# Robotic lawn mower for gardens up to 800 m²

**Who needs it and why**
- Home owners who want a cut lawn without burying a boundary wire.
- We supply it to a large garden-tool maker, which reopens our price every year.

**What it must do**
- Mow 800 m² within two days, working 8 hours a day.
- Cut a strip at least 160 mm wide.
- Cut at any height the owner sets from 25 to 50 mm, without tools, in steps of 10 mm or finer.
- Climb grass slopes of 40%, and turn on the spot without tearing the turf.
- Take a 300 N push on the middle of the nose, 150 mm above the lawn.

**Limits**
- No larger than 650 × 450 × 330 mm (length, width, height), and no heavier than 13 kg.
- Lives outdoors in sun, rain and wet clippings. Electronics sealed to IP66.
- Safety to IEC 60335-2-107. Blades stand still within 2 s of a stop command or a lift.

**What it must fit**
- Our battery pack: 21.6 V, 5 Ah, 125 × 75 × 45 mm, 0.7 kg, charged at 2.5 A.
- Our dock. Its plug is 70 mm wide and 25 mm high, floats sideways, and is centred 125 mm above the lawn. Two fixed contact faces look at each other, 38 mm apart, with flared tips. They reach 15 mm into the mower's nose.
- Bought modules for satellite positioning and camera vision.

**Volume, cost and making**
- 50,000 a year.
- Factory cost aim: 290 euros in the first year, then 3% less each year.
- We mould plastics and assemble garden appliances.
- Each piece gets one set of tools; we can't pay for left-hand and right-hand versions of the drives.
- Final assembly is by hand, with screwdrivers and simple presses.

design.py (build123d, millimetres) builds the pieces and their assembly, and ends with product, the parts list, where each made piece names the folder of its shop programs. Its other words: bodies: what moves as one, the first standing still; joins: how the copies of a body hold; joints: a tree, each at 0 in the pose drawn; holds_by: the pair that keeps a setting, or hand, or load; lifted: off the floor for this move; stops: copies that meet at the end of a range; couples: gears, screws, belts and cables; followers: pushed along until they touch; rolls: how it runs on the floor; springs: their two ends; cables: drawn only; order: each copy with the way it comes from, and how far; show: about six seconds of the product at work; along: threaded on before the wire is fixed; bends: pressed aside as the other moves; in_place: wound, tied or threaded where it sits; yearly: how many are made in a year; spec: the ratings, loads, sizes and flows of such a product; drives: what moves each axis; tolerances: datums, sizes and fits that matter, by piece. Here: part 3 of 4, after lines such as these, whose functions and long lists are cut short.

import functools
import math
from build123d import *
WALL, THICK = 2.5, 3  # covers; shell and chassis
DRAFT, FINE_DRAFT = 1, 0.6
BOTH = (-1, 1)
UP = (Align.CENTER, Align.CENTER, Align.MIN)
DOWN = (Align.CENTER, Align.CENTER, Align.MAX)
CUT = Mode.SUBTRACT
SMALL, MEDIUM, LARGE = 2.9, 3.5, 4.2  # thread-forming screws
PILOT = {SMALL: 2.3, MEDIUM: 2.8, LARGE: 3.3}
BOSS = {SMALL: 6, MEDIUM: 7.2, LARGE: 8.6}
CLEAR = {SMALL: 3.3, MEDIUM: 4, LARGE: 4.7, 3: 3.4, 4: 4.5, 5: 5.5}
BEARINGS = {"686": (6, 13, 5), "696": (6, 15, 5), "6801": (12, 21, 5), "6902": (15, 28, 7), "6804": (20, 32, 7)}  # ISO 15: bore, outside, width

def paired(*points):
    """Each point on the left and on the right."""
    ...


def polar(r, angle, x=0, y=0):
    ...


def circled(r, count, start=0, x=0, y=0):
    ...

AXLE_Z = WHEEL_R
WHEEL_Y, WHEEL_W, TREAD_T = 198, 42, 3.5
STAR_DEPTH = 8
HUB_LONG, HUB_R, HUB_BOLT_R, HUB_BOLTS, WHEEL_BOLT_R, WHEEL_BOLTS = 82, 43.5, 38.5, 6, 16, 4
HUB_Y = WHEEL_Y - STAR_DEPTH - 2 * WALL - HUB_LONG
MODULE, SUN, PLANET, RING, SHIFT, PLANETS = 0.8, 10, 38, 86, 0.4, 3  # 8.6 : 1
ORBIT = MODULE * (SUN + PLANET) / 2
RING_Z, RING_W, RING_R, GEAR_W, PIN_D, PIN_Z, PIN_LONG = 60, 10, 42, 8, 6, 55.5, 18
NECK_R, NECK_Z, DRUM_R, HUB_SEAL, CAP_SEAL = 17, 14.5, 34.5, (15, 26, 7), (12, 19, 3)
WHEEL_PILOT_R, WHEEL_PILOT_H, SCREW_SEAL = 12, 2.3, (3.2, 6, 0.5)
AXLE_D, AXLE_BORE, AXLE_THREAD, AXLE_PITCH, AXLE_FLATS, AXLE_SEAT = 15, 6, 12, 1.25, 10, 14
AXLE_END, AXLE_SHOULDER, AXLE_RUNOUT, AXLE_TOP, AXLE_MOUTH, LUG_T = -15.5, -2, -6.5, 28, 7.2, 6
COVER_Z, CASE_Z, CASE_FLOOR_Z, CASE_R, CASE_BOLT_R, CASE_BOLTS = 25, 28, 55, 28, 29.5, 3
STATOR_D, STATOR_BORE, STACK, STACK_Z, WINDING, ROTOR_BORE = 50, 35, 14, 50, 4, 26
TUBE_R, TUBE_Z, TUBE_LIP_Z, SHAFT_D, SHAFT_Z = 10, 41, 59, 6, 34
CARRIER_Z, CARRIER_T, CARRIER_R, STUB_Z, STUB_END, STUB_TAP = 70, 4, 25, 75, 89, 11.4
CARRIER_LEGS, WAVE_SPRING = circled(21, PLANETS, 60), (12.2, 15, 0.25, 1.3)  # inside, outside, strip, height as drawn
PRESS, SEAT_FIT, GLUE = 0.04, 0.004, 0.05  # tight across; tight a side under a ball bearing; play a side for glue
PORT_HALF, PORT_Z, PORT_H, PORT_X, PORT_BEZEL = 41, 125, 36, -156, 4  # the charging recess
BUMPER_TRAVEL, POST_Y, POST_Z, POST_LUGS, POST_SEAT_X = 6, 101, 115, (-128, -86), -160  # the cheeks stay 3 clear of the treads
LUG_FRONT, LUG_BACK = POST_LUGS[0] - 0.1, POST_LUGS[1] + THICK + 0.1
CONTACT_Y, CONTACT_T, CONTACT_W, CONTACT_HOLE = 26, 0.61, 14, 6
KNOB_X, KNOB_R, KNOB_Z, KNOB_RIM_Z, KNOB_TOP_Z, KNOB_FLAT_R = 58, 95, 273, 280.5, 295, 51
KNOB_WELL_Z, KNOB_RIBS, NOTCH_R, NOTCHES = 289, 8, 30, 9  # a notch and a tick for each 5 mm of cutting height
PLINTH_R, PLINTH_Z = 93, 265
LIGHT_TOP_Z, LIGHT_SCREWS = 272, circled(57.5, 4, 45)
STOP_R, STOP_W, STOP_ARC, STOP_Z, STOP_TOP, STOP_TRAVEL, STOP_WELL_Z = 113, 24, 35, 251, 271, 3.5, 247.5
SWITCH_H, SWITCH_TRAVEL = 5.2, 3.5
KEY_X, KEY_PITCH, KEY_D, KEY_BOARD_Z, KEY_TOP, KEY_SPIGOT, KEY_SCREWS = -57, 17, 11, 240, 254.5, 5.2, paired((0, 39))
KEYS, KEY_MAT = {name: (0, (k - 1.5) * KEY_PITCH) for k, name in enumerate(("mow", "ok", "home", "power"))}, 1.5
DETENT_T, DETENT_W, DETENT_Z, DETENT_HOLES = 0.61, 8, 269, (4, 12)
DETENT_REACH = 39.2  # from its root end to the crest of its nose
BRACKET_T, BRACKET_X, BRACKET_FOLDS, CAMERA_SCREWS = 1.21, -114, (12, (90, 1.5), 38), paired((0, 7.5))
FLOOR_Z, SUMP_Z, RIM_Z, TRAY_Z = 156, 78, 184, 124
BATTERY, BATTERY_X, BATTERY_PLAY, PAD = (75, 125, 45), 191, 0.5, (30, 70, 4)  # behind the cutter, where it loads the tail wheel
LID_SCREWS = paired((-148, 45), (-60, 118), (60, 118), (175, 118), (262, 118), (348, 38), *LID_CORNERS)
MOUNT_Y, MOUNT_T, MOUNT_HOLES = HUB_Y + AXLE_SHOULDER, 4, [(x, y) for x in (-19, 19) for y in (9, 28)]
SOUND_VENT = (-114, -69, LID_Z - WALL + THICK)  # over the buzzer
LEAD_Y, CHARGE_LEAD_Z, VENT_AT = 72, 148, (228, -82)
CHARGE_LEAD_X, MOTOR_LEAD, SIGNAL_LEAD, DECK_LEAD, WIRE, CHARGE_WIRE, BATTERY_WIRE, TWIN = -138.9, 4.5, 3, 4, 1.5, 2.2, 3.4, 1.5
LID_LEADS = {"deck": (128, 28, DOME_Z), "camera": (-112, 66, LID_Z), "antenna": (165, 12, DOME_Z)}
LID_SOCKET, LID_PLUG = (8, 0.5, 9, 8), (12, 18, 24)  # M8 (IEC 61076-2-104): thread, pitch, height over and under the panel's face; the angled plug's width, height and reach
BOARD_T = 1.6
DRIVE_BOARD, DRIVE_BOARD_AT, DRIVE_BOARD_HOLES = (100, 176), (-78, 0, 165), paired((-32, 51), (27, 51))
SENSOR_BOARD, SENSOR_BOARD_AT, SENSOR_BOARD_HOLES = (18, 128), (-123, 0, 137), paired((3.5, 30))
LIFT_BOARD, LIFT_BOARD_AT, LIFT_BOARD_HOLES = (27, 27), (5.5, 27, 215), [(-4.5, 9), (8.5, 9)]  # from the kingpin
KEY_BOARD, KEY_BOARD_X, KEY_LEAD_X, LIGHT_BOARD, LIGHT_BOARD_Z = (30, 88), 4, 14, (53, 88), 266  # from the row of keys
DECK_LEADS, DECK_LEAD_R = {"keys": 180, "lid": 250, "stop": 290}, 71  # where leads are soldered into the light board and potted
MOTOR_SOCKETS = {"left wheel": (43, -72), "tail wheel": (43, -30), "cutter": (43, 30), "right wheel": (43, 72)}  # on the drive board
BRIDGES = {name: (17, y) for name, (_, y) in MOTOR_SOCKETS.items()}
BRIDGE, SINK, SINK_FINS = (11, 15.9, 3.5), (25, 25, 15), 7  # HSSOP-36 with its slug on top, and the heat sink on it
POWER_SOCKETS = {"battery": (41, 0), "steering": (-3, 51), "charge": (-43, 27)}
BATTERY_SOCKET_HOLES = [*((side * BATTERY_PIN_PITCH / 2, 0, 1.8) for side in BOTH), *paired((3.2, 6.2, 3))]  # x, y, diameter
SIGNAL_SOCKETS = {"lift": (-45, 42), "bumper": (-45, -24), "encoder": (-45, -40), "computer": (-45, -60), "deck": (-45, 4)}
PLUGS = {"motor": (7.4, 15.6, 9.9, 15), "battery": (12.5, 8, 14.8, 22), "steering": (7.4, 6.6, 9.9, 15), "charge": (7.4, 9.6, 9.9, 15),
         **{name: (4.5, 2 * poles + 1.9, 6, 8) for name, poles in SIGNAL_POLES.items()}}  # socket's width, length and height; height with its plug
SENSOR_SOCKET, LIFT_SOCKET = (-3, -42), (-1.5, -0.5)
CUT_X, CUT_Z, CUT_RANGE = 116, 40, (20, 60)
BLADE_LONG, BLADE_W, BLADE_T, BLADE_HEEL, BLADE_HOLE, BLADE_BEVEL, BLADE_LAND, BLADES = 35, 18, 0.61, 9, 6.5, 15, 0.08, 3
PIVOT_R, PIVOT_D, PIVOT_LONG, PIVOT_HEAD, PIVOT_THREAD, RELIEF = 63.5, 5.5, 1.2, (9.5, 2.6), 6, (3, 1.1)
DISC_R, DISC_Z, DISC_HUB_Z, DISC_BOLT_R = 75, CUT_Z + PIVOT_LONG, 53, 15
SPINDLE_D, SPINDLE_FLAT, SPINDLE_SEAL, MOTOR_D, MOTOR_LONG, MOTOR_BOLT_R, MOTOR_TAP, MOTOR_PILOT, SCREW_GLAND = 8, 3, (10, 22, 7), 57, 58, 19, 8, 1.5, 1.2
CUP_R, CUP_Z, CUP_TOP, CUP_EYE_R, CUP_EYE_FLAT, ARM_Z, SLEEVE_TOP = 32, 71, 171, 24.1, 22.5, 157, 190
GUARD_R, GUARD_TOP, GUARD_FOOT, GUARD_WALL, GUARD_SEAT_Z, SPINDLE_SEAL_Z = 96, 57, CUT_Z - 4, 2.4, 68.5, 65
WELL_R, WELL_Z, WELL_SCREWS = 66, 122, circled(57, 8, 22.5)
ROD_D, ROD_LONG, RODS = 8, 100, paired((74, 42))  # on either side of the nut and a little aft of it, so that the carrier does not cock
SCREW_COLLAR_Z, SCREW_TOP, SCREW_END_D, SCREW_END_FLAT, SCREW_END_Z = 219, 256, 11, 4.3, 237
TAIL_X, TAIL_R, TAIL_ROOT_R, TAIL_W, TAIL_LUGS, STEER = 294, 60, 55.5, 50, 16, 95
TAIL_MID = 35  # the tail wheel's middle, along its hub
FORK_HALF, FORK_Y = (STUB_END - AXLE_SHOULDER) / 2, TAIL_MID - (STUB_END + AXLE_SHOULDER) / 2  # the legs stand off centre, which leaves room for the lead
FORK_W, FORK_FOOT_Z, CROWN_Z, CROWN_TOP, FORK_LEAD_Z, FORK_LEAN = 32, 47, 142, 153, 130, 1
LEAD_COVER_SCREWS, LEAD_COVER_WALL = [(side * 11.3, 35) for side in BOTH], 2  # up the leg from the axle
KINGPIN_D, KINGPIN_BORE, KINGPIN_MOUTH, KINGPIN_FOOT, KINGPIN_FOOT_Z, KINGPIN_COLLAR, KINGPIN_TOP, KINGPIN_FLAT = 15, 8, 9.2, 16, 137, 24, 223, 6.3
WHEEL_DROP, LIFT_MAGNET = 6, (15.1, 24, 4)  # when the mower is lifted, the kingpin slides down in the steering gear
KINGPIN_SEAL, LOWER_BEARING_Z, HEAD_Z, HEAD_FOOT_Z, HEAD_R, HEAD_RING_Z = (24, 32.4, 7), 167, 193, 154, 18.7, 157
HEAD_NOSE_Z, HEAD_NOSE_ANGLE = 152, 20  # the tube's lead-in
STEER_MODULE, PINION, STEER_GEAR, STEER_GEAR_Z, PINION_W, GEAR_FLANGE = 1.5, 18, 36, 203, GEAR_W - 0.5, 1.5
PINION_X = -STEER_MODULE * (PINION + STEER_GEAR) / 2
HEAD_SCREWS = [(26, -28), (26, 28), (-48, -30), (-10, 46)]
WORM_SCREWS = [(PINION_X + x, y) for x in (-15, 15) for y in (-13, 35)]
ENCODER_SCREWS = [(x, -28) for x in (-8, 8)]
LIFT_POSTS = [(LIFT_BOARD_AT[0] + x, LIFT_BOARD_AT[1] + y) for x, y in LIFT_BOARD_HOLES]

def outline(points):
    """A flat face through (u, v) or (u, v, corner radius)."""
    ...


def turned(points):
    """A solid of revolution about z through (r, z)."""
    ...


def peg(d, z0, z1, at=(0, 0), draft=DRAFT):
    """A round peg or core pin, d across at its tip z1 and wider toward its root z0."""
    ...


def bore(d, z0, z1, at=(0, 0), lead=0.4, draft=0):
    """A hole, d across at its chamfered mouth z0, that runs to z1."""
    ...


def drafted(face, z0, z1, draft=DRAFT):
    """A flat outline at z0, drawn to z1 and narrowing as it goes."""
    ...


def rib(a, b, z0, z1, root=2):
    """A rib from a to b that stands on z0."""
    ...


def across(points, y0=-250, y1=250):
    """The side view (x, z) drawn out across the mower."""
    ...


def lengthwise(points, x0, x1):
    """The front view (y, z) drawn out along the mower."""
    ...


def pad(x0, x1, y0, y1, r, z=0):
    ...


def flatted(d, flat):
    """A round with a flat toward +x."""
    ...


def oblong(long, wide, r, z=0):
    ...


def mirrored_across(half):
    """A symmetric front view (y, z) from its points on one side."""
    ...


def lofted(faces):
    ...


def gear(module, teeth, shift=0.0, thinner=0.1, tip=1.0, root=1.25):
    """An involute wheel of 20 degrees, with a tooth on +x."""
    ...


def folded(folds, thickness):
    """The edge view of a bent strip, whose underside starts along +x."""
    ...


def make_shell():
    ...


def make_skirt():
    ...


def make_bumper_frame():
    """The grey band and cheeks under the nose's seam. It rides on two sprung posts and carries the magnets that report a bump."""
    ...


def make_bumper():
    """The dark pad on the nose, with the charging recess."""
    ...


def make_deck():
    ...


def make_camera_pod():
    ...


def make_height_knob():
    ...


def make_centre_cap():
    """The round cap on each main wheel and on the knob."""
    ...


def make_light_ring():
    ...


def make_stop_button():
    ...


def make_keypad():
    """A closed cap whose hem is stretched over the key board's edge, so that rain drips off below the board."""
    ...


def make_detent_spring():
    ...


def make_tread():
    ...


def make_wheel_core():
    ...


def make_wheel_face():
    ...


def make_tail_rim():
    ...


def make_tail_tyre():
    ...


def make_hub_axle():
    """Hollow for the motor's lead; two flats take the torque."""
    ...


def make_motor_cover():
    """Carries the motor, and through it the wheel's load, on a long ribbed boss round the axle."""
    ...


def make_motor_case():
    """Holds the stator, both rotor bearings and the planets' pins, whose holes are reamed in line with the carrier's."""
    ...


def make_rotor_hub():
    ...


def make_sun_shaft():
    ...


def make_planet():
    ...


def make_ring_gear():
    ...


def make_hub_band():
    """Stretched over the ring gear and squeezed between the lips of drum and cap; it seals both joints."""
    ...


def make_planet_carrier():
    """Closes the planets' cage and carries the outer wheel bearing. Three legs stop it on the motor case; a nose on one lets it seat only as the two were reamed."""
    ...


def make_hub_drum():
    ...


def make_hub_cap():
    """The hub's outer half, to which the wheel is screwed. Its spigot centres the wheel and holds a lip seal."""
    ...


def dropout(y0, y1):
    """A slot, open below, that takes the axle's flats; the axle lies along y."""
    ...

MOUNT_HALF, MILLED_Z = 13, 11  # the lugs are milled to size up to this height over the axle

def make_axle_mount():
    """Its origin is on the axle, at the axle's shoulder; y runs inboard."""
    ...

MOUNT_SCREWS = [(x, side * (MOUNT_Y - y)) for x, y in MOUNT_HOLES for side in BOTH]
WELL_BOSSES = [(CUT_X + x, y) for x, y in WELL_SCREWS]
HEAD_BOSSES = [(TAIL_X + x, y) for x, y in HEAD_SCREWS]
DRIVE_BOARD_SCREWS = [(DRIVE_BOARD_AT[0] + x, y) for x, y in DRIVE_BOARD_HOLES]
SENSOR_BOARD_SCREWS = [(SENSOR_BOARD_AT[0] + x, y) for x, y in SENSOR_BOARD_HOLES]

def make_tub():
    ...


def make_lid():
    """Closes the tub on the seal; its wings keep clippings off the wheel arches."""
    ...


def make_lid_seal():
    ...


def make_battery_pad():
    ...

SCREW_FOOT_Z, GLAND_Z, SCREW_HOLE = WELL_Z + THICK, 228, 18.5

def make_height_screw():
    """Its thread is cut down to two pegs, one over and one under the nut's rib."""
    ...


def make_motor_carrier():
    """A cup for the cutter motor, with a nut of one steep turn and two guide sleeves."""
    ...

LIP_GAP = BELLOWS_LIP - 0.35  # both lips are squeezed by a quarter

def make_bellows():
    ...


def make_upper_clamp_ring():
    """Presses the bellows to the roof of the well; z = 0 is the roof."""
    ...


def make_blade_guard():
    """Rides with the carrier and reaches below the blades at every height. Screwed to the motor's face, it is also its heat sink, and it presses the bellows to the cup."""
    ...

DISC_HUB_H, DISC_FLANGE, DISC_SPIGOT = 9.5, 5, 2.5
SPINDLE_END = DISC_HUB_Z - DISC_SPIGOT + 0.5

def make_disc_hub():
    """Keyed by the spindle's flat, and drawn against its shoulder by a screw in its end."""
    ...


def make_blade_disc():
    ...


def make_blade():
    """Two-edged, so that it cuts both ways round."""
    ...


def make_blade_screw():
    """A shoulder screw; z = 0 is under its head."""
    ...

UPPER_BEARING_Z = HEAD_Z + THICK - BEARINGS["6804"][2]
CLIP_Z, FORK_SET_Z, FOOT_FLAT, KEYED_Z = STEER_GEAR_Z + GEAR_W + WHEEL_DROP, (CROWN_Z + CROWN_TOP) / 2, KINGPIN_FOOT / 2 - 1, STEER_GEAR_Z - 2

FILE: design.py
KINGPIN_PROFILE = [(KINGPIN_FOOT / 2 - 0.5, KINGPIN_FOOT_Z), ((KINGPIN_FOOT + PRESS) / 2, KINGPIN_FOOT_Z + 1), ((KINGPIN_FOOT + PRESS) / 2, CROWN_TOP), (KINGPIN_COLLAR / 2, CROWN_TOP), (KINGPIN_COLLAR / 2, LOWER_BEARING_Z - 0.8),
                   (KINGPIN_COLLAR / 2 - 0.4, LOWER_BEARING_Z), (KINGPIN_D / 2, LOWER_BEARING_Z), (KINGPIN_D / 2, KINGPIN_TOP - 0.6), (KINGPIN_D / 2 - 0.6, KINGPIN_TOP)]


def make_kingpin():
    """Knurled and pressed into the fork up to its collar, which carries the tail on the lower bearing."""
    with BuildPart() as kingpin:
        with BuildSketch(Plane.XZ):
            Polygon((KINGPIN_BORE / 2, KINGPIN_FOOT_Z + (KINGPIN_MOUTH - KINGPIN_BORE) * math.sqrt(3) / 2), (KINGPIN_MOUTH / 2, KINGPIN_FOOT_Z), *KINGPIN_PROFILE, (KINGPIN_BORE / 2, KINGPIN_TOP), align=None)
            with Locations((14.3 / 2, CLIP_Z)):  # DIN 471 groove for 15
                Rectangle(1, 1.1, align=(Align.MIN, Align.MIN), mode=CUT)
        revolve(axis=Axis.Z)
        with Locations((KINGPIN_FLAT + 2, 0, KINGPIN_TOP)):  # the gear's flat
            Box(4, KINGPIN_D, KINGPIN_TOP - KEYED_Z + 0.5, align=DOWN, mode=CUT)
        with Locations((FOOT_FLAT + 2, 0, FORK_SET_Z)):  # the set screw's flat
            Box(4, KINGPIN_D, 5.6, mode=CUT)
    return kingpin.part


def fork_side_view():
    return across(mirrored_across([(FORK_W / 2 - 0.1, FORK_FOOT_Z - 1), (FORK_W / 2 - 1.8, CROWN_TOP)]), -70, 70)


def leg_face(z):
    """How far a leg's cast outer face lies from the middle between the legs."""
    return FORK_HALF + LUG_T + 0.7 - (z - FORK_FOOT_Z) * math.tan(math.radians(FORK_LEAN))


ON_LEG = Pos(0, FORK_Y + leg_face(TAIL_R), TAIL_R) * Rot(FORK_LEAN - 90, 0, 0) * Rot(0, 0, 180)  # y runs up the leg, z out of it


def fork_casting():
    crown = CROWN_Z + LUG_T
    with BuildPart() as casting:
        with BuildSketch(Plane.YZ):
            with Locations((FORK_Y, 0)):
                add(outline(mirrored_across([(FORK_HALF - 1.8, CROWN_Z, 8), (FORK_HALF - 0.3, FORK_FOOT_Z + 3), (FORK_HALF + 1, FORK_FOOT_Z), (leg_face(FORK_FOOT_Z), FORK_FOOT_Z), (leg_face(crown), crown, 10)])))
        extrude(amount=FORK_W / 2, both=True)
        add(fork_side_view(), mode=Mode.INTERSECT)
        add([peg(KINGPIN_FOOT + 11, CROWN_Z + 1, CROWN_TOP, draft=2), peg(KINGPIN_FOOT + 10, CROWN_Z + 1, KINGPIN_FOOT_Z, draft=3)])
        add([drafted(pad(x - 1.8, x + 1.8, 10, FORK_Y + FORK_HALF + 2, 0.8), CROWN_Z + 1, FORK_LEAD_Z - 4, 2.5) for x in (-7, 7)])  # the lead crosses the tyre between these ribs
    return casting.part


def make_fork():
    outer = FORK_HALF + LUG_T
    with BuildPart() as fork:
        add(fork_casting())
        with Locations(*[(0, FORK_Y + side * y, TAIL_R + MILLED_Z) for y in (FORK_HALF - 1, outer + 1) for side in BOTH]):
            Box(FORK_W, 2, 30, align=DOWN, mode=CUT)
        add([bore(KINGPIN_FOOT, CROWN_TOP, KINGPIN_FOOT_Z), Pos(0, FORK_Y, TAIL_R) * dropout(FORK_HALF - 2, outer + 2)], mode=CUT)
        with Locations(Location((0, FORK_Y, TAIL_R), (90, 0, 0))):
            Cylinder(CLEAR[5] / 2, outer + 1, align=UP, mode=CUT)
        with Locations(Location((0, 0, FORK_LEAD_Z), (-90, 0, 0))):  # for the wheel's lead
            Cylinder(4, outer + 1, align=UP, mode=CUT)
        with Locations(Location((0, 0, FORK_SET_Z), (0, 90, 0))):
            Cylinder(5 / 2, FORK_W, align=UP, mode=CUT)
        add([ON_LEG * peg(3, 1, -LUG_T - 3, p, 0) for p in LEAD_COVER_SCREWS], mode=CUT)
    return fork.part


def lead_tunnel(depth=0.0):
    """Round the axle's nut, and up the leg to the lead's bush."""
    top = FORK_LEAD_Z - TAIL_R + 8
    plans = [Face(Wire.make_circle(13.6 - depth)), pad(depth - 8, 8 - depth, 0, top - depth, 7 - depth)]
    side_view = lengthwise([(-20, -1), (-20, 25.5 - depth), (20, 25.5 - depth), (63 - 0.3 * depth, 20.2 - depth), (top + 2, 9.6 - 1.2 * depth), (top + 2, -1)], -20, 20)
    return [drafted(plan, 0, 27) & side_view for plan in plans]


def make_lead_cover():
    """Shields the tail motor's lead on the fork's leg."""
    with BuildPart() as cover:
        with BuildSketch():
            with Locations((0, LEAD_COVER_SCREWS[0][1])):
                SlotCenterToCenter(2 * LEAD_COVER_SCREWS[1][0], 7.4)
            with Locations(*LEAD_COVER_SCREWS):
                Circle(CLEAR[3] / 2, mode=CUT)
        extrude(amount=LEAD_COVER_WALL)
        add(lead_tunnel())
        add(lead_tunnel(LEAD_COVER_WALL), mode=CUT)
    return cover.part


HEAD_SEAT, HEAD_SEATS = BEARINGS["6804"][1] - PRESS, ((HEAD_NOSE_Z, LOWER_BEARING_Z + BEARINGS["6804"][2]), (HEAD_Z + THICK, UPPER_BEARING_Z))  # bored after moulding; mouth and floor


def make_steering_head():
    """A tube for both kingpin bearings and the seal, and a plate for the motor."""
    top = HEAD_Z + THICK
    with BuildPart() as head:
        with BuildSketch(Plane.XY.offset(HEAD_Z)):
            with Locations(*HEAD_SCREWS, *WORM_SCREWS):
                Circle(7)
            make_hull()
        extrude(amount=THICK)
        add([peg(2 * HEAD_R, HEAD_Z, HEAD_FOOT_Z, draft=FINE_DRAFT), *(peg(BOSS[SMALL], HEAD_Z, HEAD_Z - 6, p) for p in ENCODER_SCREWS), *(peg(BOSS[SMALL], top, LIFT_BOARD_AT[2], p) for p in LIFT_POSTS)])
        add(turned([(0, HEAD_FOOT_Z), (HEAD_R, HEAD_FOOT_Z), (HEAD_R - (HEAD_FOOT_Z - HEAD_NOSE_Z) * math.tan(math.radians(HEAD_NOSE_ANGLE)), HEAD_NOSE_Z), (0, HEAD_NOSE_Z)]))  # opens the O-ring that lies in the tub
        add([rib(polar(HEAD_R - 1, a), polar(HEAD_R + 9, a), HEAD_Z, FLOOR_Z + THICK + 0.3, 2.4) for a in (0, 90, -90)])  # these also keep the O-ring down
        add([bore(HEAD_SEAT, mouth, floor) for mouth, floor in HEAD_SEATS], mode=CUT)
        add(peg(HEAD_SEAT - 3, LOWER_BEARING_Z, UPPER_BEARING_Z), mode=CUT)
        add([bore(PILOT[SMALL], top, HEAD_Z - 6, p) for p in ENCODER_SCREWS] + [s for p in LIFT_POSTS for s in (bore(PILOT[SMALL], LIFT_BOARD_AT[2], LIFT_BOARD_AT[2] - 9, p), peg(2.6, HEAD_Z, LIFT_BOARD_AT[2] - 11, p))], mode=CUT)
        for spots, d in ((HEAD_SCREWS, CLEAR[LARGE]), (WORM_SCREWS, CLEAR[4]), ([(PINION_X, 0)], 14)):
            with Locations(*[(*p, top) for p in spots]):
                Hole(d / 2, THICK)
    return head.part


MAGNET_RING, SLIDE_R = (32, 23, 4), KINGPIN_D / 2 + 0.1

SLEEVE_FOOT, SLEEVE_R = LOWER_BEARING_Z + 0.5, (BEARINGS["6804"][0] + PRESS) / 2
SLEEVE_PROFILE = [(SLEEVE_R - 0.5, SLEEVE_FOOT), (SLEEVE_R, SLEEVE_FOOT + 0.8), (SLEEVE_R, HEAD_Z + THICK), (MAGNET_RING[1] / 2 - GLUE, HEAD_Z + THICK)]


def make_steering_gear():
    """Its sleeve is pressed into both bearings. The kingpin slides in it, keyed by a flat."""
    top, tip = STEER_GEAR_Z + GEAR_W, STEER_MODULE * (STEER_GEAR / 2 + 1) + 0.3
    taper = (top - KEYED_Z) * math.tan(math.radians(FINE_DRAFT))
    with BuildPart() as wheel:
        extrude(Pos(0, 0, STEER_GEAR_Z) * gear(STEER_MODULE, STEER_GEAR, 0, 0.15), amount=GEAR_W)
        add(turned([(22.4, top), (tip, top), (tip - 0.1, top + GEAR_FLANGE), (22.5, top + GEAR_FLANGE)]))  # this flange keeps the pinion on its shaft
        add(turned([(10.8, top), (22.4, top), (22.2, STEER_GEAR_Z + THICK, 1), (11, STEER_GEAR_Z + THICK, 1)]), mode=CUT)
        add(turned([(0, SLEEVE_FOOT), *SLEEVE_PROFILE, (SLEEVE_PROFILE[-1][0], STEER_GEAR_Z), (0, STEER_GEAR_Z)]))
        add(bore(2 * SLIDE_R, SLEEVE_FOOT, KEYED_Z, lead=0.5), mode=CUT)
        add(lofted([Pos(0, 0, z) * flatted(2 * (SLIDE_R + more), KINGPIN_FLAT + 0.1 + more) for z, more in ((KEYED_Z, 0), (top, taper))]), mode=CUT)
    return wheel.part


def make_steering_pinion():
    foot, top, shaft_end = HEAD_Z + THICK + 0.5, STEER_GEAR_Z + PINION_W, HEAD_Z + WORM_SHAFT
    with BuildPart() as pinion:
        extrude(Pos(0, 0, STEER_GEAR_Z) * Rot(0, 0, 180 / PINION) * gear(STEER_MODULE, PINION, 0, 0.15), amount=PINION_W)
        add(peg(14, STEER_GEAR_Z, foot))
        add(turned([(6.8, top), (9.4, top), (9.2, STEER_GEAR_Z + THICK), (7, STEER_GEAR_Z + THICK)]), mode=CUT)
        with BuildSketch(Plane.XY.offset(foot)):  # the motor's 8 mm D shaft
            Circle((8 - 2 * PRESS) / 2)
            with Locations((0, -5)):
                Rectangle(8, 4, mode=CUT)
        extrude(amount=top - foot, mode=CUT)
        add([peg(8.2, foot, shaft_end - 7.8), peg(8.2, top, shaft_end)], mode=CUT)
    return pinion.part


# ---------------------------------------------------------------- boards


def board(size, holes, x=0):
    with BuildPart() as bare:
        with BuildSketch():
            with Locations((x, 0)):
                RectangleRounded(*size, 3)
            with Locations(*holes):
                Circle(3.2 / 2, mode=CUT)
        extrude(amount=BOARD_T)
    return bare.part


def make_drive_board():
    with BuildPart() as bare:
        add(board(DRIVE_BOARD, DRIVE_BOARD_HOLES))
        with Locations((*POWER_SOCKETS["battery"], BOARD_T)):  # the Mega-Fit socket's pins and pegs
            for x, y, d in BATTERY_SOCKET_HOLES:
                with Locations((x, y)):
                    Hole(d / 2, BOARD_T)
    return bare.part


def make_sensor_board():
    return board(SENSOR_BOARD, SENSOR_BOARD_HOLES)


def make_key_board():
    return board(KEY_BOARD, KEY_SCREWS, KEY_BOARD_X)


def make_lift_board():
    return board(LIFT_BOARD, LIFT_BOARD_HOLES)


def make_key_potting():
    """Fills the keypad's hem behind the key board and covers the end of its lead; z = 0 is the board's back."""
    long, wide = KEY_BOARD
    with BuildPart() as potting:
        extrude(Pos(KEY_BOARD_X, 0, -1) * oblong(long - 0.4, wide - 0.4, 2.8), amount=1)
        add(drafted(pad(KEY_LEAD_X - 4, KEY_LEAD_X + 2, -11, 11, 2), 0, -4))
        add([peg(TAPPING_HEADS[SMALL][0] + 0.1, 1, -2, p, 0) for p in KEY_SCREWS], mode=CUT)
        add(Solid.make_cylinder(SIGNAL_LEAD / 2 + 0.1, 10, Plane((KEY_LEAD_X, 0, -1.5), x_dir=(0, 1, 0), z_dir=(7, 0, -1.5))), mode=CUT)  # the lead's way out
    return potting.part


def make_light_potting():
    """Beds the light board on the deck and covers its lights."""
    inner, rim, top = LIGHT_BOARD[0] + 12, LIGHT_BOARD[1], LIGHT_BOARD_Z + BOARD_T
    with BuildPart() as potting:
        add(turned([(inner, PLINTH_Z), (rim + 1.5, PLINTH_Z), (rim + 1.5, top + 2), (inner, top + 2), (inner, top), (rim, top), (rim, LIGHT_BOARD_Z), (inner, LIGHT_BOARD_Z)]))
        add([peg((DECK_LEAD if name == "lid" else SIGNAL_LEAD) + 0.2, PLINTH_Z - 1, LIGHT_BOARD_Z, polar(DECK_LEAD_R, a), 0) for name, a in DECK_LEADS.items()], mode=CUT)
    return potting.part


def make_light_board():
    with BuildPart() as bare:
        with BuildSketch():
            Circle(LIGHT_BOARD[1])
            Circle(LIGHT_BOARD[0], mode=CUT)
            with Locations(*LIGHT_SCREWS):
                Circle(3.2 / 2, mode=CUT)
        extrude(amount=BOARD_T)
    return bare.part


# ---------------------------------------------------------------- bought parts

TAPPING_HEADS = {SMALL: (5.5, 2.41), MEDIUM: (6.6, 2.9), LARGE: (8, 3.49)}
BUTTON_HEADS, PAN_HEADS = {4: (7.6, 2.2, 2.5), 5: (9.5, 2.75, 3)}, {2: (4, 1.6), 3: (5.6, 2.4)}


def screw_body(head, d, long, tip, key=None):
    """A shank under a head through (r, z), with a hexagon socket of that size or else a cross recess."""
    top, point = head[0][1], (0.1 * d, 0.8 * d) if tip == "cone" else (0.38 * d, 0.12 * d)
    with BuildPart() as screw:
        with BuildSketch(Plane.XZ):
            Polygon((0, top), *head, (d / 2, point[1] - long), (point[0], -long), (0, -long), align=None)
        revolve(axis=Axis.Z)
        with BuildSketch(Plane.XY.offset(top)):
            if key:
                RegularPolygon(key / 2, 6, major_radius=False)
            else:
                Rectangle(0.9 * d, 0.22 * d)
                Rectangle(0.22 * d, 0.9 * d)
        extrude(amount=-0.36 * d, mode=CUT)
    return screw.part


def pan_head(d, wide, high):
    return [(0.32 * wide, high), (wide / 2, 0.55 * high), (wide / 2, 0), (d / 2, 0)]


def make_tapping_screw(d, long):
    return screw_body(pan_head(d, *TAPPING_HEADS[d]), d, long, "cone")


def make_pan_screw(d, long):
    return screw_body(pan_head(d, *PAN_HEADS[d]), d, long, "flat")


def make_button_screw(d, long):
    wide, high, key = BUTTON_HEADS[d]
    return screw_body([(0.21 * wide, high), (0.45 * wide, 0.4 * high), (wide / 2, 0.15 * high), (wide / 2, 0), (d / 2, 0)], d, long, "flat", key)


def make_hub_screw():
    return screw_body([(2.5, 3), (2.75, 2.7), (2.75, 0), (1.5, 0)], 3, 20, "flat", 2.5)


def make_case_screw():
    return screw_body([(3.36, 0), (1.5, -1.86)], 3, 10, "flat", 2)


def make_set_screw(d, long):
    return screw_body([(d / 2, 0)], d, long, "flat", d / 2)


def make_nut(d, flats, high):
    corner = flats / math.sqrt(3)
    ease = (corner - flats / 2) * math.tan(math.radians(30))
    with BuildPart() as nut:
        with BuildSketch():
            RegularPolygon(flats / 2, 6, major_radius=False)
        extrude(amount=high)
        add(turned([(d / 2, 0), (flats / 2 - 0.1, 0), (corner + 0.1, ease + 0.1), (corner + 0.1, high - ease - 0.1), (flats / 2 - 0.1, high), (d / 2, high)]), mode=Mode.INTERSECT)
    return nut.part


def make_sleeve(inside, outside, long):
    """Washers, spacers, ring magnets and coil springs."""
    with BuildPart() as sleeve:
        Cylinder(outside / 2, long, align=UP)
        Cylinder(inside / 2, long, align=UP, mode=CUT)
    return sleeve.part


def make_wave_spring():
    """Three waves, with a gap."""
    inside, outside, strip, high = WAVE_SPRING
    flat = Plane.XZ * outline([(inside / 2, 0), (outside / 2, 0), (outside / 2, strip), (inside / 2, strip)])
    section = lambda a: Location((0, 0, (high - strip) * (1 - math.cos(math.radians(3 * a))) / 2), (0, 0, a)) * flat
    with BuildPart() as spring:
        loft([section(a) for a in range(20, 361, 10)])
    return spring.part


def make_insert():
    with BuildPart() as insert:
        Cylinder(5 / 2, 6, align=DOWN)
        Cylinder(4 / 2, 6, align=DOWN, mode=CUT)
    return insert.part


def make_pin(d, long, ease):
    with BuildPart() as pin:
        Cylinder(d / 2, long, align=UP)
        chamfer(pin.edges().filter_by(GeomType.CIRCLE), ease)
    return pin.part


def make_inner_ring(code):
    d, outside, wide = BEARINGS[code]
    return make_sleeve(d, d + 0.32 * (outside - d), wide)


def make_outer_ring(code):
    d, outside, wide = BEARINGS[code]
    with BuildPart() as race:
        add(make_sleeve(d + 0.32 * (outside - d) + 0.5, outside, wide))
        chamfer(race.edges().filter_by(GeomType.CIRCLE).group_by(SortBy.RADIUS)[-1], 0.3)
    return race.part


def make_shaft_seal(d, outside, wide):
    """Its open side, which faces the grease, is at +z."""
    r, room = d / 2, (outside - d) / 2
    case = [(0.93, 0), (1, 0.1), (1, 0.9), (0.93, 1), (0.76, 1), (0.72, 0.95), (0.72, 0.28)]
    lip = [(0.3, 0.28), (0.25, 0.42), (0.3, 0.56), (0.41, 0.66), (0.3, 0.76), (0.36, 0.88), (0.23, 0.95), (0, 0.72), (0.2, 0.28), (0.22, 0)]
    with BuildPart() as seal:
        with BuildSketch(Plane.XZ):
            Polygon(*[(r + a * room, b * wide) for a, b in case], *[(r + a * wide, b * wide) for a, b in lip], align=None)
        revolve(axis=Axis.Z)
    return seal.part


def make_o_ring(inside, cord):
    with BuildPart() as o_ring:
        Torus((inside + cord) / 2, cord / 2)
    return o_ring.part


def make_grommet(cable, panel, cores=(0,)):
    """For an 8 mm hole; z = 0 is the panel's front."""
    with BuildPart() as grommet:
        with BuildSketch(Plane.XZ):
            add(outline([(0, 1.5), (5.5, 1.5, 0.6), (5.5, 0), (4.3, 0), (4.3, -panel), (4.9, -panel), (3.6, -panel - 2), (0, -panel - 2)]))
        revolve(axis=Axis.Z)
        with Locations(*[(0, y) for y in cores]):
            Hole(cable / 2)
    return grommet.part


def make_lead_bush():
    """Pushed into an 8 mm bore round a motor's lead; z = 0 is the bore's mouth."""
    with BuildPart() as bush:
        with BuildSketch(Plane.XZ):
            add(outline([(MOTOR_LEAD / 2, 1.5), (5.5, 1.5, 0.6), (5.5, 0), (4.3, 0), (4.3, -6), (3.7, -7.5), (MOTOR_LEAD / 2, -7.5)]))
        revolve(axis=Axis.Z)
    return bush.part


def make_bridge():
    wide, long, high = BRIDGE
    with BuildPart() as chip:
        Box(wide, long, high, align=UP)
        Box(wide + 3.2, 11.4, 0.3, align=UP)  # both rows of leads
    return chip.part


def make_heat_sink():
    wide, long, high = SINK
    with BuildPart() as sink:
        Box(wide, long, 1.5, align=UP)
        with GridLocations(0, (long - 1) / (SINK_FINS - 1), 1, SINK_FINS):
            Box(wide, 1, high, align=UP)
    return sink.part


def make_lid_socket():
    """z = 0 is the panel's face."""
    d, _, over, under = LID_SOCKET
    with BuildPart() as socket:
        with BuildSketch(Plane.XZ):
            Polygon((0, over), (d / 2 - 0.4, over), (d / 2, over - 0.4), (d / 2, 2.5), (6, 2.5), (6, 0), (d / 2, 0), (d / 2, -under + 2), (d / 2 - 1, -under + 2), (d / 2 - 1, -under - 3), (0, -under - 3), align=None)
        revolve(axis=Axis.Z)
    return socket.part


def make_lid_plug():
    """Its lead leaves toward +x."""
    (d, _, over, _), (wide, high, reach) = LID_SOCKET, LID_PLUG
    mouth = d - 0.2  # stretched over the socket, on which it seals
    with BuildPart() as plug:
        add(turned([(mouth / 2, 2.5), (wide / 2, 2.5), (wide / 2, high, 3), (0, high), (0, over), (mouth / 2, over)]))
        add(Pos(0, 0, high - 4.5) * Rot(0, 90, 0) * peg(6, 0, reach, draft=2))
    return plug.part


def make_vent():
    with BuildPart() as vent:
        with BuildSketch(Plane.XZ):
            add(outline([(0, 5), (8.5, 5, 1.5), (8.5, 0), (6, 0), (6, -THICK), (6.5, -THICK), (5.4, -THICK - 3), (4.8, -THICK - 3), (4.8, 2), (0, 2)]))
        revolve(axis=Axis.Z)
    return vent.part


def make_circlip():
    inner, lug = 14.3 / 2, 3.6
    with BuildPart() as clip:
        with BuildSketch():
            with Locations((0, 0.44)):
                Circle(inner + 1.76)
            with Locations((0, -0.6 * inner)):
                Rectangle(10.1, inner + lug, align=(Align.CENTER, Align.MAX))
            Circle(inner + lug, mode=Mode.INTERSECT)
            Circle(inner, mode=CUT)
            Rectangle(3.3, inner + 2 * lug, align=(Align.CENTER, Align.MAX), mode=CUT)
            with Locations((-3.35, -8.4), (3.35, -8.4)):
                Circle(0.85, mode=CUT)
        extrude(amount=1)
    return clip.part


def make_stator_stack():
    with BuildPart() as stack:
        with BuildSketch(Plane.XY.offset(STACK_Z)):
            Circle(STATOR_D / 2)
            Circle(STATOR_BORE / 2, mode=CUT)
            with PolarLocations(STATOR_BORE / 2, 18):
                Rectangle(2.4, 1.2, mode=CUT)
        extrude(amount=-STACK)
    return stack.part


def make_stator_windings():
    inner, outer = STATOR_BORE / 2 + 1.3, STATOR_D / 2 - 1.6
    with BuildPart() as windings:
        for z, way in ((STACK_Z, 1), (STACK_Z - STACK, -1)):
            add(turned([(inner, z), (outer, z), (outer, z + way * (WINDING - 1.2)), (outer - 1.2, z + way * WINDING), (inner + 1.2, z + way * WINDING), (inner, z + way * (WINDING - 1.2))]))
            with Locations((0, 0, z + way * WINDING)):
                with PolarLocations((inner + outer) / 2, 18):
                    Box(outer - inner + 2, 0.8, 1.5 * WINDING, mode=CUT)
    return windings.part


def make_hall_board():
    """With the motor's wires, which bend out of the axle's bore and are bedded in sealant on the cover, well clear of the rotor."""
    top, wire = STACK_Z - STACK - WINDING, 1.4
    bend = 3 * wire
    with BuildPart() as hall:
        with BuildSketch(Plane.XY.offset(top)):
            Circle(STATOR_D / 2 - 2)
            Circle(STATOR_BORE / 2 + 0.4, mode=CUT)
            Rectangle(STATOR_D, STATOR_D, align=(Align.MAX, Align.CENTER), mode=CUT)
        extrude(amount=-1.2)
        for face in folded((18.3, (-90, bend - wire / 2), 2), wire):
            extrude(Pos(21.4, 0, AXLE_TOP) * Rot(0, 0, 180) * face, amount=2, both=True)
        with Locations((20.4, 0, AXLE_TOP)):
            Box(2, 4, top - AXLE_TOP - 1, align=UP)
        with Locations((0, 0, NECK_Z)):
            Cylinder(MOTOR_LEAD / 2, AXLE_TOP - bend - NECK_Z, align=UP)
    return hall.part


def make_magnet_rotor():
    outer = STATOR_BORE / 2 - 0.6
    with BuildPart() as rotor:
        with BuildSketch(Plane.XY.offset(STACK_Z + 2)):
            Circle(outer)
            Circle(ROTOR_BORE / 2, mode=CUT)
            with PolarLocations(outer, 20):
                Rectangle(4.3, 0.5, mode=CUT)
        extrude(amount=-STACK - 4)
    return rotor.part


WORM_BOX, WORM_END, WORM_CAN, WORM_SHAFT = (58, 40, 33), 18, (31.5, 52), 15
WORM_HOLES = [(-y, x - PINION_X) for x, y in WORM_SCREWS]
WORM_TAGS = paired((WORM_END - WORM_BOX[0] - WORM_CAN[1] - 4, 10.4, -WORM_BOX[2] / 2))


def make_steering_motor():
    long, wide, high = WORM_BOX
    with BuildPart() as motor:
        with BuildSketch():
            with Locations((WORM_END - long / 2, 0)):
                RectangleRounded(long, wide, 3)
        extrude(amount=-high)
        Cylinder(6.5, 1, align=UP)
        with Locations(Location((WORM_END - long, 0, -high / 2), (0, -90, 0))):
            Cylinder(WORM_CAN[0] / 2, WORM_CAN[1], align=UP)
            Cylinder(6.3, WORM_CAN[1] + 2.4, align=UP)
        with Locations(*WORM_TAGS):
            Box(8, 0.5, 2.8)
        Cylinder(4.05, 2 * high, mode=CUT)
        with Locations(*WORM_HOLES):
            Hole(4 / 2, 6)
    return motor.part


def make_steering_motor_shaft():
    """8 mm, with a flat."""
    with BuildPart() as shaft:
        with Locations((0, 0, WORM_SHAFT)):
            Cylinder(8 / 2, WORM_SHAFT + WORM_BOX[2], align=DOWN)
        chamfer(shaft.edges().filter_by(GeomType.CIRCLE), 0.4)
        with Locations((7, 0, WORM_SHAFT)):
            Box(8, 8, 24, mode=CUT)
    return shaft.part


def make_cutter_motor():
    """z = 0 is its front face."""
    with BuildPart() as motor:
        Cylinder(MOTOR_D / 2, MOTOR_LONG, align=UP)
        chamfer(motor.edges().filter_by(GeomType.CIRCLE), 1)
        Cylinder(SPINDLE_SEAL[1] / 2 - 0.02, MOTOR_PILOT, align=DOWN)  # the pilot, in the seal's own bore
        with Locations((0, 0, -MOTOR_PILOT)):
            Cylinder(SPINDLE_SEAL[0] / 2 + 0.05, MOTOR_LONG - 4, align=UP, mode=CUT)
        with PolarLocations(MOTOR_BOLT_R, 3):
            Cylinder(4 / 2, MOTOR_TAP, align=UP, mode=CUT)
    return motor.part


SPINDLE_TIP, SPINDLE_TAP = SPINDLE_END - CUP_Z - THICK, 12


def make_cutter_spindle():
    """Stepped down for the disc's hub, with a flat and a tapped end."""
    shoulder = DISC_HUB_Z + DISC_HUB_H - CUP_Z - THICK
    with BuildPart() as spindle:
        extrude(Pos(0, 0, SPINDLE_TIP) * flatted(SPINDLE_D, SPINDLE_FLAT), amount=shoulder - SPINDLE_TIP)
        chamfer(spindle.faces().sort_by(Axis.Z)[0].edges(), 0.4)
        add(turned([(0, shoulder), (SPINDLE_SEAL[0] / 2 - 0.2, shoulder), (SPINDLE_SEAL[0] / 2, shoulder + 0.6), (SPINDLE_SEAL[0] / 2, MOTOR_LONG - 7), (0, MOTOR_LONG - 7)]))
        with Locations((0, 0, SPINDLE_TIP)):
            Cylinder(4 / 2, SPINDLE_TAP, align=UP, mode=CUT)
    return spindle.part


def make_block(long, wide, high, corner):
    """The battery, the camera's glass and the foil antennas."""
    with BuildPart() as block:
        with BuildSketch():
            RectangleRounded(long, wide, corner)
        extrude(amount=high)
    return block.part


def make_module(plate, holes, body, at=(0, 0)):
    """A plate (length, width, thickness) with screw holes, and a housing (length, width, height) on it."""
    with BuildPart() as module:
        with BuildSketch():
            RectangleRounded(*plate[:2], 2)
            with Locations(*holes):
                Circle(3.2 / 2, mode=CUT)
        extrude(amount=plate[2])
        with BuildSketch():
            with Locations(at):
                RectangleRounded(*body[:2], 1.5)
        extrude(amount=body[2])
    return module.part


def make_camera():
    """z = 0 is its back."""
    with BuildPart() as camera:
        with BuildSketch():
            RectangleRounded(20, 20, 2)
        extrude(amount=8)
        Cylinder(6, 17.5, align=UP)
        chamfer(camera.edges().sort_by(Axis.Z)[-1], 1)
        with Locations(*CAMERA_SCREWS):
            Cylinder(2 / 2, 4.5, align=UP, mode=CUT)
    return camera.part


def make_stop_switch():
    with BuildPart() as switch:
        with BuildSketch(Plane.XZ):
            Polygon((4.6, 1.5), (6.2, 1.5), (7, 0.7), (7, 0), (6, 0), (6, -12), (5, -12), (5, -23), (0, -23), (0, -1.1 - SWITCH_TRAVEL), (4.6, -1.1 - SWITCH_TRAVEL), align=None)
        revolve(axis=Axis.Z)
    return switch.part


def make_key_switch():
    """z = 0 is the board's face."""
    with BuildPart() as switch:
        Box(6, 6, 3.4, align=UP)
        Cylinder(1.7, 5, align=UP)
    return switch.part


def make_stop_plunger():
    return make_pin(9, SWITCH_H + 1, 0.25)


def make_ring_terminal():
    with BuildPart() as terminal:
        with BuildSketch():
            Circle(5.7 / 2)
            Rectangle(5.5, 2.8, align=(Align.MIN, Align.CENTER))
            Circle(3.2 / 2, mode=CUT)
        extrude(amount=0.75)
        with BuildSketch(Plane.YZ.offset(5)):
            with Locations((0, 4.3 / 2)):
                Circle(4.3 / 2)
        extrude(amount=10)
    return terminal.part


def plug_section(wide, long):
    """A cut corner keys the plug."""
    x, y = wide / 2 - 0.7, long / 2 - 0.7
    return outline([(-x, -y), (x, -y), (x, y - 1), (x - 1, y), (-x, y)])


def make_socket(wide, long, high, _):
    with BuildPart() as socket:
        Box(wide, long, high, align=UP)
        extrude(Pos(0, 0, 2) * plug_section(wide, long), amount=high, mode=CUT)
    return socket.part


def make_plug(wide, long, high, overall):
    with BuildPart() as plug:
        extrude(Pos(0, 0, 2) * plug_section(wide + PRESS, long + PRESS), amount=high - 2)
        with Locations((0, 0, high)):
            Box(wide - 0.4, long - 0.4, overall - high, align=UP)
    return plug.part


# ---------------------------------------------------------------- where the pieces stand

FLIP, TO_NOSE, TO_TAIL = Rot(180, 0, 0), Rot(0, -90, 0), Rot(0, 90, 0)  # where a piece's z then points
SIDES = [Location(), Rot(0, 0, 180)]  # left, right
HUBS = [side * Pos(0, -HUB_Y, AXLE_Z) * Rot(90, 0, 0) for side in SIDES] + [Pos(TAIL_X, TAIL_MID, TAIL_R) * Rot(90, 0, 0)]
WHEELS = [side * Pos(0, -WHEEL_Y, AXLE_Z) * Rot(90, 0, 0) for side in SIDES]
PLANET_PLACES = [hub * Pos(*polar(ORBIT, a), RING_Z + RING_W / 2) * Rot(0, 0, a + a * SUN / PLANET) for hub in HUBS for a in range(0, 360, 360 // PLANETS)]
KNOB, CUTTER, KINGPIN = Pos(KNOB_X, 0), Pos(CUT_X, 0), Pos(TAIL_X, 0)
WORM = KINGPIN * Pos(PINION_X, 0, HEAD_Z) * Rot(0, 0, -90)
PIVOTS = [CUTTER * Rot(0, 0, 360 * k / BLADES) * Pos(PIVOT_R, 0, CUT_Z) for k in range(BLADES)]
CONTACTS = [Pos(PORT_X, side * CONTACT_Y, PORT_Z) * TO_NOSE * Rot(0, 0, -side * 90) for side in BOTH]
CAMERA_X = BRACKET_X - BRACKET_FOLDS[0] - BRACKET_FOLDS[1][1] - BRACKET_T
BATTERY_Z, LEAD_COVER = FLOOR_Z + THICK, KINGPIN * ON_LEG
ON_BOARD = {name: Pos(*DRIVE_BOARD_AT) * Pos(*p, BOARD_T) for name, p in {**MOTOR_SOCKETS, **POWER_SOCKETS, **SIGNAL_SOCKETS}.items()}
SOCKETS = {"motor": [ON_BOARD[name] for name in MOTOR_SOCKETS], **{name: [ON_BOARD[name]] for name in (*POWER_SOCKETS, *SIGNAL_SOCKETS)}}
SOCKETS["bumper"].append(Pos(*SENSOR_BOARD_AT) * Pos(*SENSOR_SOCKET, BOARD_T))
SOCKETS["lift"].append(KINGPIN * Pos(*LIFT_BOARD_AT) * Pos(*LIFT_SOCKET, BOARD_T) * Rot(0, 0, -90))
ON_LID = {"deck": Pos(*LID_LEADS["deck"]) * Rot(0, 0, 180), "camera": Pos(*LID_LEADS["camera"]) * Rot(0, 0, 90)}
BUMPER_SPRING, STOP_SPRING = (2, 24, LUG_FRONT - POST_SEAT_X), (0.5, 8, STOP_TOP - 2 - STOP_WELL_Z)  # wire, outside, fitted length


def spots(points, z, turn=Location(), origin=Location()):
    return [origin * Pos(x, y, z) * turn for x, y in points]


def on_hubs(z=0, turn=Location(), points=((0, 0),)):
    return [place for hub in HUBS for place in spots(points, z, turn, hub)]


def copies(piece, places):
    return [place * piece for place in places]


if __name__ == "__main__":
    small, medium, large, long_large = (make_tapping_screw(*size) for size in ((SMALL, 9.5), (MEDIUM, 13), (LARGE, 13), (LARGE, 16)))
    short_m4, long_m4, wheel_bolts = make_button_screw(4, 8), make_button_screw(4, 12), circled(WHEEL_BOLT_R, WHEEL_BOLTS)
    posts = [(side * POST_Y, POST_Z) for side in BOTH]
    assembly = Compound(children=[
        make_tub(),  # Tub-1
        make_lid(),  # Lid-1
        make_shell(),  # Shell-1
        make_skirt(),  # Skirt-1
        make_deck(),  # Deck-1
        make_camera_pod(),  # Camera pod-1
        make_bumper_frame(),  # Bumper frame-1
        make_bumper(),  # Bumper-1
        KNOB * make_height_knob(),  # Height knob-1
        KNOB * make_light_ring(),  # Light ring-1
        KNOB * make_stop_button(),  # Stop button-1
        *copies(make_tread(), WHEELS),  # Tread
        *copies(make_wheel_core(), WHEELS),  # Wheel core
        *copies(make_wheel_face(), WHEELS),  # Wheel face
        *copies(make_centre_cap(), [wheel * Pos(0, 0, -STAR_DEPTH) for wheel in WHEELS]),  # Wheel cap
        KNOB * Pos(0, 0, KNOB_WELL_Z) * make_centre_cap(),  # Knob cap-1
        *copies(long_m4, [place for wheel in WHEELS for place in spots(wheel_bolts, -STAR_DEPTH, origin=wheel)]),  # Wheel screw
        *copies(make_hub_axle(), HUBS),  # Hub axle
        *copies(make_motor_cover(), HUBS),  # Motor cover
        *copies(make_motor_case(), HUBS),  # Motor case
        *copies(make_case_screw(), on_hubs(COVER_Z, FLIP, circled(CASE_BOLT_R, CASE_BOLTS, 60))),  # Case screw
        *copies(make_stator_stack(), HUBS),  # Stator stack
        *copies(make_stator_windings(), HUBS),  # Stator windings
        *copies(make_hall_board(), HUBS),  # Hall board
        *copies(make_magnet_rotor(), HUBS),  # Magnet rotor
        *copies(make_rotor_hub(), HUBS),  # Rotor hub
        *copies(make_sun_shaft(), on_hubs(turn=Rot(0, 0, 180 / SUN))),  # Sun shaft
        *copies(make_inner_ring("696"), on_hubs(TUBE_Z)),  # Rotor bearing inner
        *copies(make_outer_ring("696"), on_hubs(TUBE_Z)),  # Rotor bearing outer
        *copies(make_inner_ring("686"), on_hubs(TUBE_LIP_Z, FLIP)),  # Sun bearing inner
        *copies(make_outer_ring("686"), on_hubs(TUBE_LIP_Z, FLIP)),  # Sun bearing outer
        *copies(make_pin(PIN_D, PIN_LONG, 0.6), on_hubs(PIN_Z, points=circled(ORBIT, PLANETS))),  # Planet pin
        *copies(make_planet(), PLANET_PLACES),  # Planet
        *copies(make_planet_carrier(), HUBS),  # Planet carrier
        *copies(make_wave_spring(), on_hubs((CARRIER_Z + CARRIER_T + STUB_Z - WAVE_SPRING[3]) / 2)),  # Wave spring
        *copies(make_ring_gear(), HUBS),  # Ring gear
        *copies(make_hub_drum(), HUBS),  # Hub drum
        *copies(make_hub_cap(), HUBS),  # Hub cap
        *copies(make_hub_band(), HUBS),  # Hub band
        *copies(make_sleeve(MOTOR_LEAD, AXLE_BORE + 0.3, 6), on_hubs(AXLE_END + 5)),  # Axle bush
        *copies(make_sleeve(*SCREW_SEAL), on_hubs(STUB_Z, points=circled(HUB_BOLT_R, HUB_BOLTS))),  # Sealing washer
        *copies(make_hub_screw(), on_hubs(STUB_Z + SCREW_SEAL[2], points=circled(HUB_BOLT_R, HUB_BOLTS))),  # Hub screw
        *copies(make_inner_ring("6902"), on_hubs(NECK_Z, FLIP)),  # Drum bearing inner
        *copies(make_outer_ring("6902"), on_hubs(NECK_Z, FLIP)),  # Drum bearing outer
        *copies(make_inner_ring("6801"), on_hubs(STUB_Z)),  # Cap bearing inner
        *copies(make_outer_ring("6801"), on_hubs(STUB_Z)),  # Cap bearing outer
        *copies(make_shaft_seal(*HUB_SEAL), on_hubs()),  # Hub seal
        *copies(make_shaft_seal(*CAP_SEAL), on_hubs(HUB_LONG + WHEEL_PILOT_H, FLIP)),  # Cap seal
        *copies(make_nut(AXLE_THREAD, 18, 6), on_hubs(AXLE_SHOULDER - LUG_T, FLIP)),  # Axle nut
        *copies(make_axle_mount(), [side * Pos(0, -MOUNT_Y, AXLE_Z) for side in SIDES]),  # Axle mount
        *copies(long_large, spots(MOUNT_SCREWS, FLOOR_Z - MOUNT_T, FLIP)),  # Mount screw
        HUBS[2] * make_tail_rim(),  # Tail rim-1
        HUBS[2] * make_tail_tyre(),  # Tail tyre-1
        *copies(make_button_screw(4, 10), spots(wheel_bolts, HUB_LONG + THICK, origin=HUBS[2])),  # Tail wheel screw
        HUBS[2] * Pos(0, 0, STUB_END + LUG_T) * make_button_screw(5, 16),  # Fork screw-1
        KINGPIN * make_fork(),  # Fork-1
        KINGPIN * Pos(FOOT_FLAT + 6, 0, FORK_SET_Z) * TO_TAIL * make_set_screw(5, 6),  # Fork set screw-1
        LEAD_COVER * make_lead_cover(),  # Lead cover-1
        *copies(make_pan_screw(3, 8), spots(LEAD_COVER_SCREWS, LEAD_COVER_WALL, origin=LEAD_COVER)),  # Lead cover screw
        KINGPIN * make_kingpin(),  # Kingpin-1
        KINGPIN * make_steering_head(),  # Steering head-1
        *copies(large, spots(HEAD_BOSSES, HEAD_Z + THICK)),  # Head screw
        KINGPIN * Pos(0, 0, HEAD_RING_Z) * make_o_ring(37, 2.4),  # Head O-ring-1
        *copies(make_inner_ring("6804"), [KINGPIN * Pos(0, 0, z) for z in (LOWER_BEARING_Z, UPPER_BEARING_Z)]),  # Kingpin bearing inner
        *copies(make_outer_ring("6804"), [KINGPIN * Pos(0, 0, z) for z in (LOWER_BEARING_Z, UPPER_BEARING_Z)]),  # Kingpin bearing outer
        KINGPIN * Pos(0, 0, HEAD_FOOT_Z) * make_shaft_seal(*KINGPIN_SEAL),  # Kingpin seal-1
        KINGPIN * make_steering_gear(),  # Steering gear-1
        KINGPIN * Pos(0, 0, CLIP_Z) * make_circlip(),  # Circlip-1
        KINGPIN * Pos(0, 0, CLIP_Z + 1) * make_sleeve(*LIFT_MAGNET),  # Lift magnet-1
        KINGPIN * Pos(*LIFT_BOARD_AT) * make_lift_board(),  # Lift board-1
        *copies(small, spots(LIFT_POSTS, LIFT_BOARD_AT[2] + BOARD_T, origin=KINGPIN)),  # Lift board screw
        *copies(make_lead_bush(), [KINGPIN * Pos(0, 0, KINGPIN_TOP), KINGPIN * Pos(0, FORK_Y + leg_face(FORK_LEAD_Z), FORK_LEAD_Z) * Rot(-90, 0, 0)]),  # Lead bush
        KINGPIN * Pos(0, 0, STEER_GEAR_Z) * FLIP * make_sleeve(MAGNET_RING[1], MAGNET_RING[0], MAGNET_RING[2]),  # Encoder magnet-1
        KINGPIN * Pos(0, ENCODER_SCREWS[0][1] + 3, HEAD_Z + THICK) * make_module((24, 14, BOARD_T), [(x, -3) for x, _ in ENCODER_SCREWS], (8, 13, 6)),  # Angle sensor-1
        *copies(small, spots(ENCODER_SCREWS, HEAD_Z + THICK + BOARD_T, origin=KINGPIN)),  # Angle sensor screw
        WORM * make_steering_motor(),  # Steering motor-1
        WORM * make_steering_motor_shaft(),  # Steering motor shaft-1
        *copies(short_m4, spots(WORM_HOLES, THICK, origin=WORM)),  # Steering motor screw
        KINGPIN * Pos(PINION_X, 0) * make_steering_pinion(),  # Steering pinion-1
        KNOB * make_height_screw(),  # Height screw-1
        KNOB * Pos(0, 0, GLAND_Z) * make_o_ring(13, 2),  # Screw O-ring-1
        KNOB * Pos(0, 0, SCREW_TOP) * make_sleeve(5.3, 15, 1),  # Knob washer-1
        KNOB * Pos(0, 0, SCREW_TOP + 1) * large,  # Knob screw-1
        KNOB * Pos(-DETENT_REACH, NOTCH_R, DETENT_Z) * make_detent_spring(),  # Detent spring-1
        KNOB * Pos(DETENT_HOLES[1] - DETENT_REACH, NOTCH_R, DETENT_Z + DETENT_T) * small,  # Detent screw-1
        *copies(make_pin(ROD_D, ROD_LONG, 0.8), spots(RODS, WELL_Z + THICK)),  # Guide rod
        CUTTER * make_motor_carrier(),  # Motor carrier-1
        CUTTER * make_bellows(),  # Bellows-1

        CUTTER * Pos(0, 0, WELL_Z) * make_upper_clamp_ring(),  # Upper clamp ring-1
        *copies(medium, spots(WELL_BOSSES, WELL_Z - LIP_GAP - THICK, FLIP)),  # Clamp ring screw
        CUTTER * make_blade_guard(),  # Blade guard-1
        CUTTER * Pos(0, 0, CUP_Z + THICK) * make_cutter_motor(),  # Cutter motor-1
        CUTTER * Pos(0, 0, CUP_Z + THICK) * make_cutter_spindle(),  # Cutter spindle-1
        *copies(long_m4, spots(circled(MOTOR_BOLT_R, 3), GUARD_SEAT_Z, FLIP, CUTTER)),  # Cutter motor screw
        *copies(make_o_ring(4, 1.5), spots(circled(MOTOR_BOLT_R, 3), CUP_Z + THICK - SCREW_GLAND / 2, origin=CUTTER)),  # Motor O-ring
        CUTTER * Pos(0, 0, SPINDLE_SEAL_Z) * make_shaft_seal(*SPINDLE_SEAL),  # Spindle seal-1
        CUTTER * Pos(0, 0, DISC_HUB_Z) * make_disc_hub(),  # Disc hub-1
        CUTTER * Pos(0, 0, DISC_HUB_Z - DISC_SPIGOT) * FLIP * make_sleeve(4.3, 12, 1),  # Spindle washer-1
        CUTTER * Pos(0, 0, DISC_HUB_Z - DISC_SPIGOT - 1) * FLIP * long_m4,  # Spindle screw-1
        CUTTER * make_blade_disc(),  # Blade disc-1
        *copies(short_m4, spots(circled(DISC_BOLT_R, 3, 60), DISC_HUB_Z - THICK, FLIP, CUTTER)),  # Disc screw
        *copies(make_insert(), [pivot * Pos(0, 0, PIVOT_LONG) * FLIP for pivot in PIVOTS]),  # Disc insert
        *copies(make_blade(), PIVOTS),  # Blade
        *copies(make_blade_screw(), [pivot * FLIP for pivot in PIVOTS]),  # Blade screw
        Pos(0, 0, RIM_Z) * make_lid_seal(),  # Lid seal-1
        *copies(medium, spots(LID_SCREWS, RIM_Z + THICK)),  # Lid screw
        Pos(*LID_LEADS["antenna"]) * make_grommet(SIGNAL_LEAD, WALL),  # Lid grommet-1
        ON_LID["deck"] * make_lid_socket(),  # Lid deck socket-1
        ON_LID["camera"] * make_lid_socket(),  # Lid camera socket-1
        *copies(make_nut(LID_SOCKET[0], 11, 2.5), [place * Pos(0, 0, -WALL) * FLIP for place in ON_LID.values()]),  # Lid socket nut
        ON_LID["deck"] * make_lid_plug(),  # Lid deck plug-1
        ON_LID["camera"] * make_lid_plug(),  # Lid camera plug-1
        *copies(make_grommet(MOTOR_LEAD, THICK), spots(paired((0, LEAD_Y)), FLOOR_Z, FLIP)),  # Tub grommet
        Pos(CHARGE_LEAD_X, 0, CHARGE_LEAD_Z) * TO_NOSE * make_grommet(CHARGE_WIRE, THICK, (-TWIN, TWIN)),  # Charge grommet-1
        *copies(make_vent(), [Pos(*VENT_AT, FLOOR_Z) * FLIP, Pos(*SOUND_VENT)]),  # Vent
        Pos(BATTERY_X, 0, BATTERY_Z) * make_block(*BATTERY, 5),  # Battery-1
        Pos(BATTERY_X, 0, BATTERY_Z + BATTERY[2]) * make_battery_pad(),  # Battery pad-1
        Pos(*DRIVE_BOARD_AT) * make_drive_board(),  # Drive board-1
        *copies(make_bridge(), spots(BRIDGES.values(), BOARD_T, Pos(), Pos(*DRIVE_BOARD_AT))),  # Motor bridge
        *copies(make_heat_sink(), spots(BRIDGES.values(), BOARD_T + BRIDGE[2], Pos(), Pos(*DRIVE_BOARD_AT))),  # Heat sink
        *copies(small, spots(DRIVE_BOARD_SCREWS, DRIVE_BOARD_AT[2] + BOARD_T)),  # Drive board screw
        Pos(*SENSOR_BOARD_AT) * make_sensor_board(),  # Sensor board-1
        *copies(small, spots(SENSOR_BOARD_SCREWS, SENSOR_BOARD_AT[2] + BOARD_T)),  # Sensor board screw
        Pos(KEY_X, 0, KEY_BOARD_Z) * make_key_board(),  # Key board-1
        Pos(KEY_X, 0, KEY_BOARD_Z + BOARD_T) * make_keypad(),  # Keypad-1
        *copies(small, spots(KEY_SCREWS, KEY_BOARD_Z, FLIP, Pos(KEY_X, 0))),  # Key board screw
        *copies(make_key_switch(), spots(KEYS.values(), KEY_BOARD_Z + BOARD_T, origin=Pos(KEY_X, 0))),  # Key switch
        Pos(KEY_X, 0, KEY_BOARD_Z) * make_key_potting(),  # Key potting-1
        KNOB * Pos(0, 0, LIGHT_BOARD_Z) * make_light_board(),  # Light board-1
        KNOB * make_light_potting(),  # Light potting-1
        *copies(small, spots(LIGHT_SCREWS, LIGHT_BOARD_Z + BOARD_T + 2, origin=KNOB)),  # Light ring screw
        *copies(make_socket(*PLUGS["motor"]), SOCKETS["motor"]),  # Motor socket
        *copies(make_plug(*PLUGS["motor"]), SOCKETS["motor"]),  # Motor plug
        *copies(make_socket(*PLUGS["battery"]), SOCKETS["battery"]),  # Battery socket
        *copies(make_plug(*PLUGS["battery"]), SOCKETS["battery"]),  # Battery plug
        *copies(make_socket(*PLUGS["steering"]), SOCKETS["steering"]),  # Steering socket
        *copies(make_plug(*PLUGS["steering"]), SOCKETS["steering"]),  # Steering plug
        *copies(make_socket(*PLUGS["charge"]), SOCKETS["charge"]),  # Charge socket
        *copies(make_plug(*PLUGS["charge"]), SOCKETS["charge"]),  # Charge plug
        *copies(make_socket(*PLUGS["lift"]), SOCKETS["lift"]),  # Lift socket
        *copies(make_plug(*PLUGS["lift"]), SOCKETS["lift"]),  # Lift plug
        *copies(make_socket(*PLUGS["bumper"]), SOCKETS["bumper"]),  # Bumper socket
        *copies(make_plug(*PLUGS["bumper"]), SOCKETS["bumper"]),  # Bumper plug
        *copies(make_socket(*PLUGS["encoder"]), SOCKETS["encoder"]),  # Encoder socket
        *copies(make_plug(*PLUGS["encoder"]), SOCKETS["encoder"]),  # Encoder plug
        *copies(make_socket(*PLUGS["computer"]), SOCKETS["computer"]),  # Computer socket
        *copies(make_plug(*PLUGS["computer"]), SOCKETS["computer"]),  # Computer plug
        *copies(make_socket(*PLUGS["deck"]), SOCKETS["deck"]),  # Deck socket
        *copies(make_plug(*PLUGS["deck"]), SOCKETS["deck"]),  # Deck plug
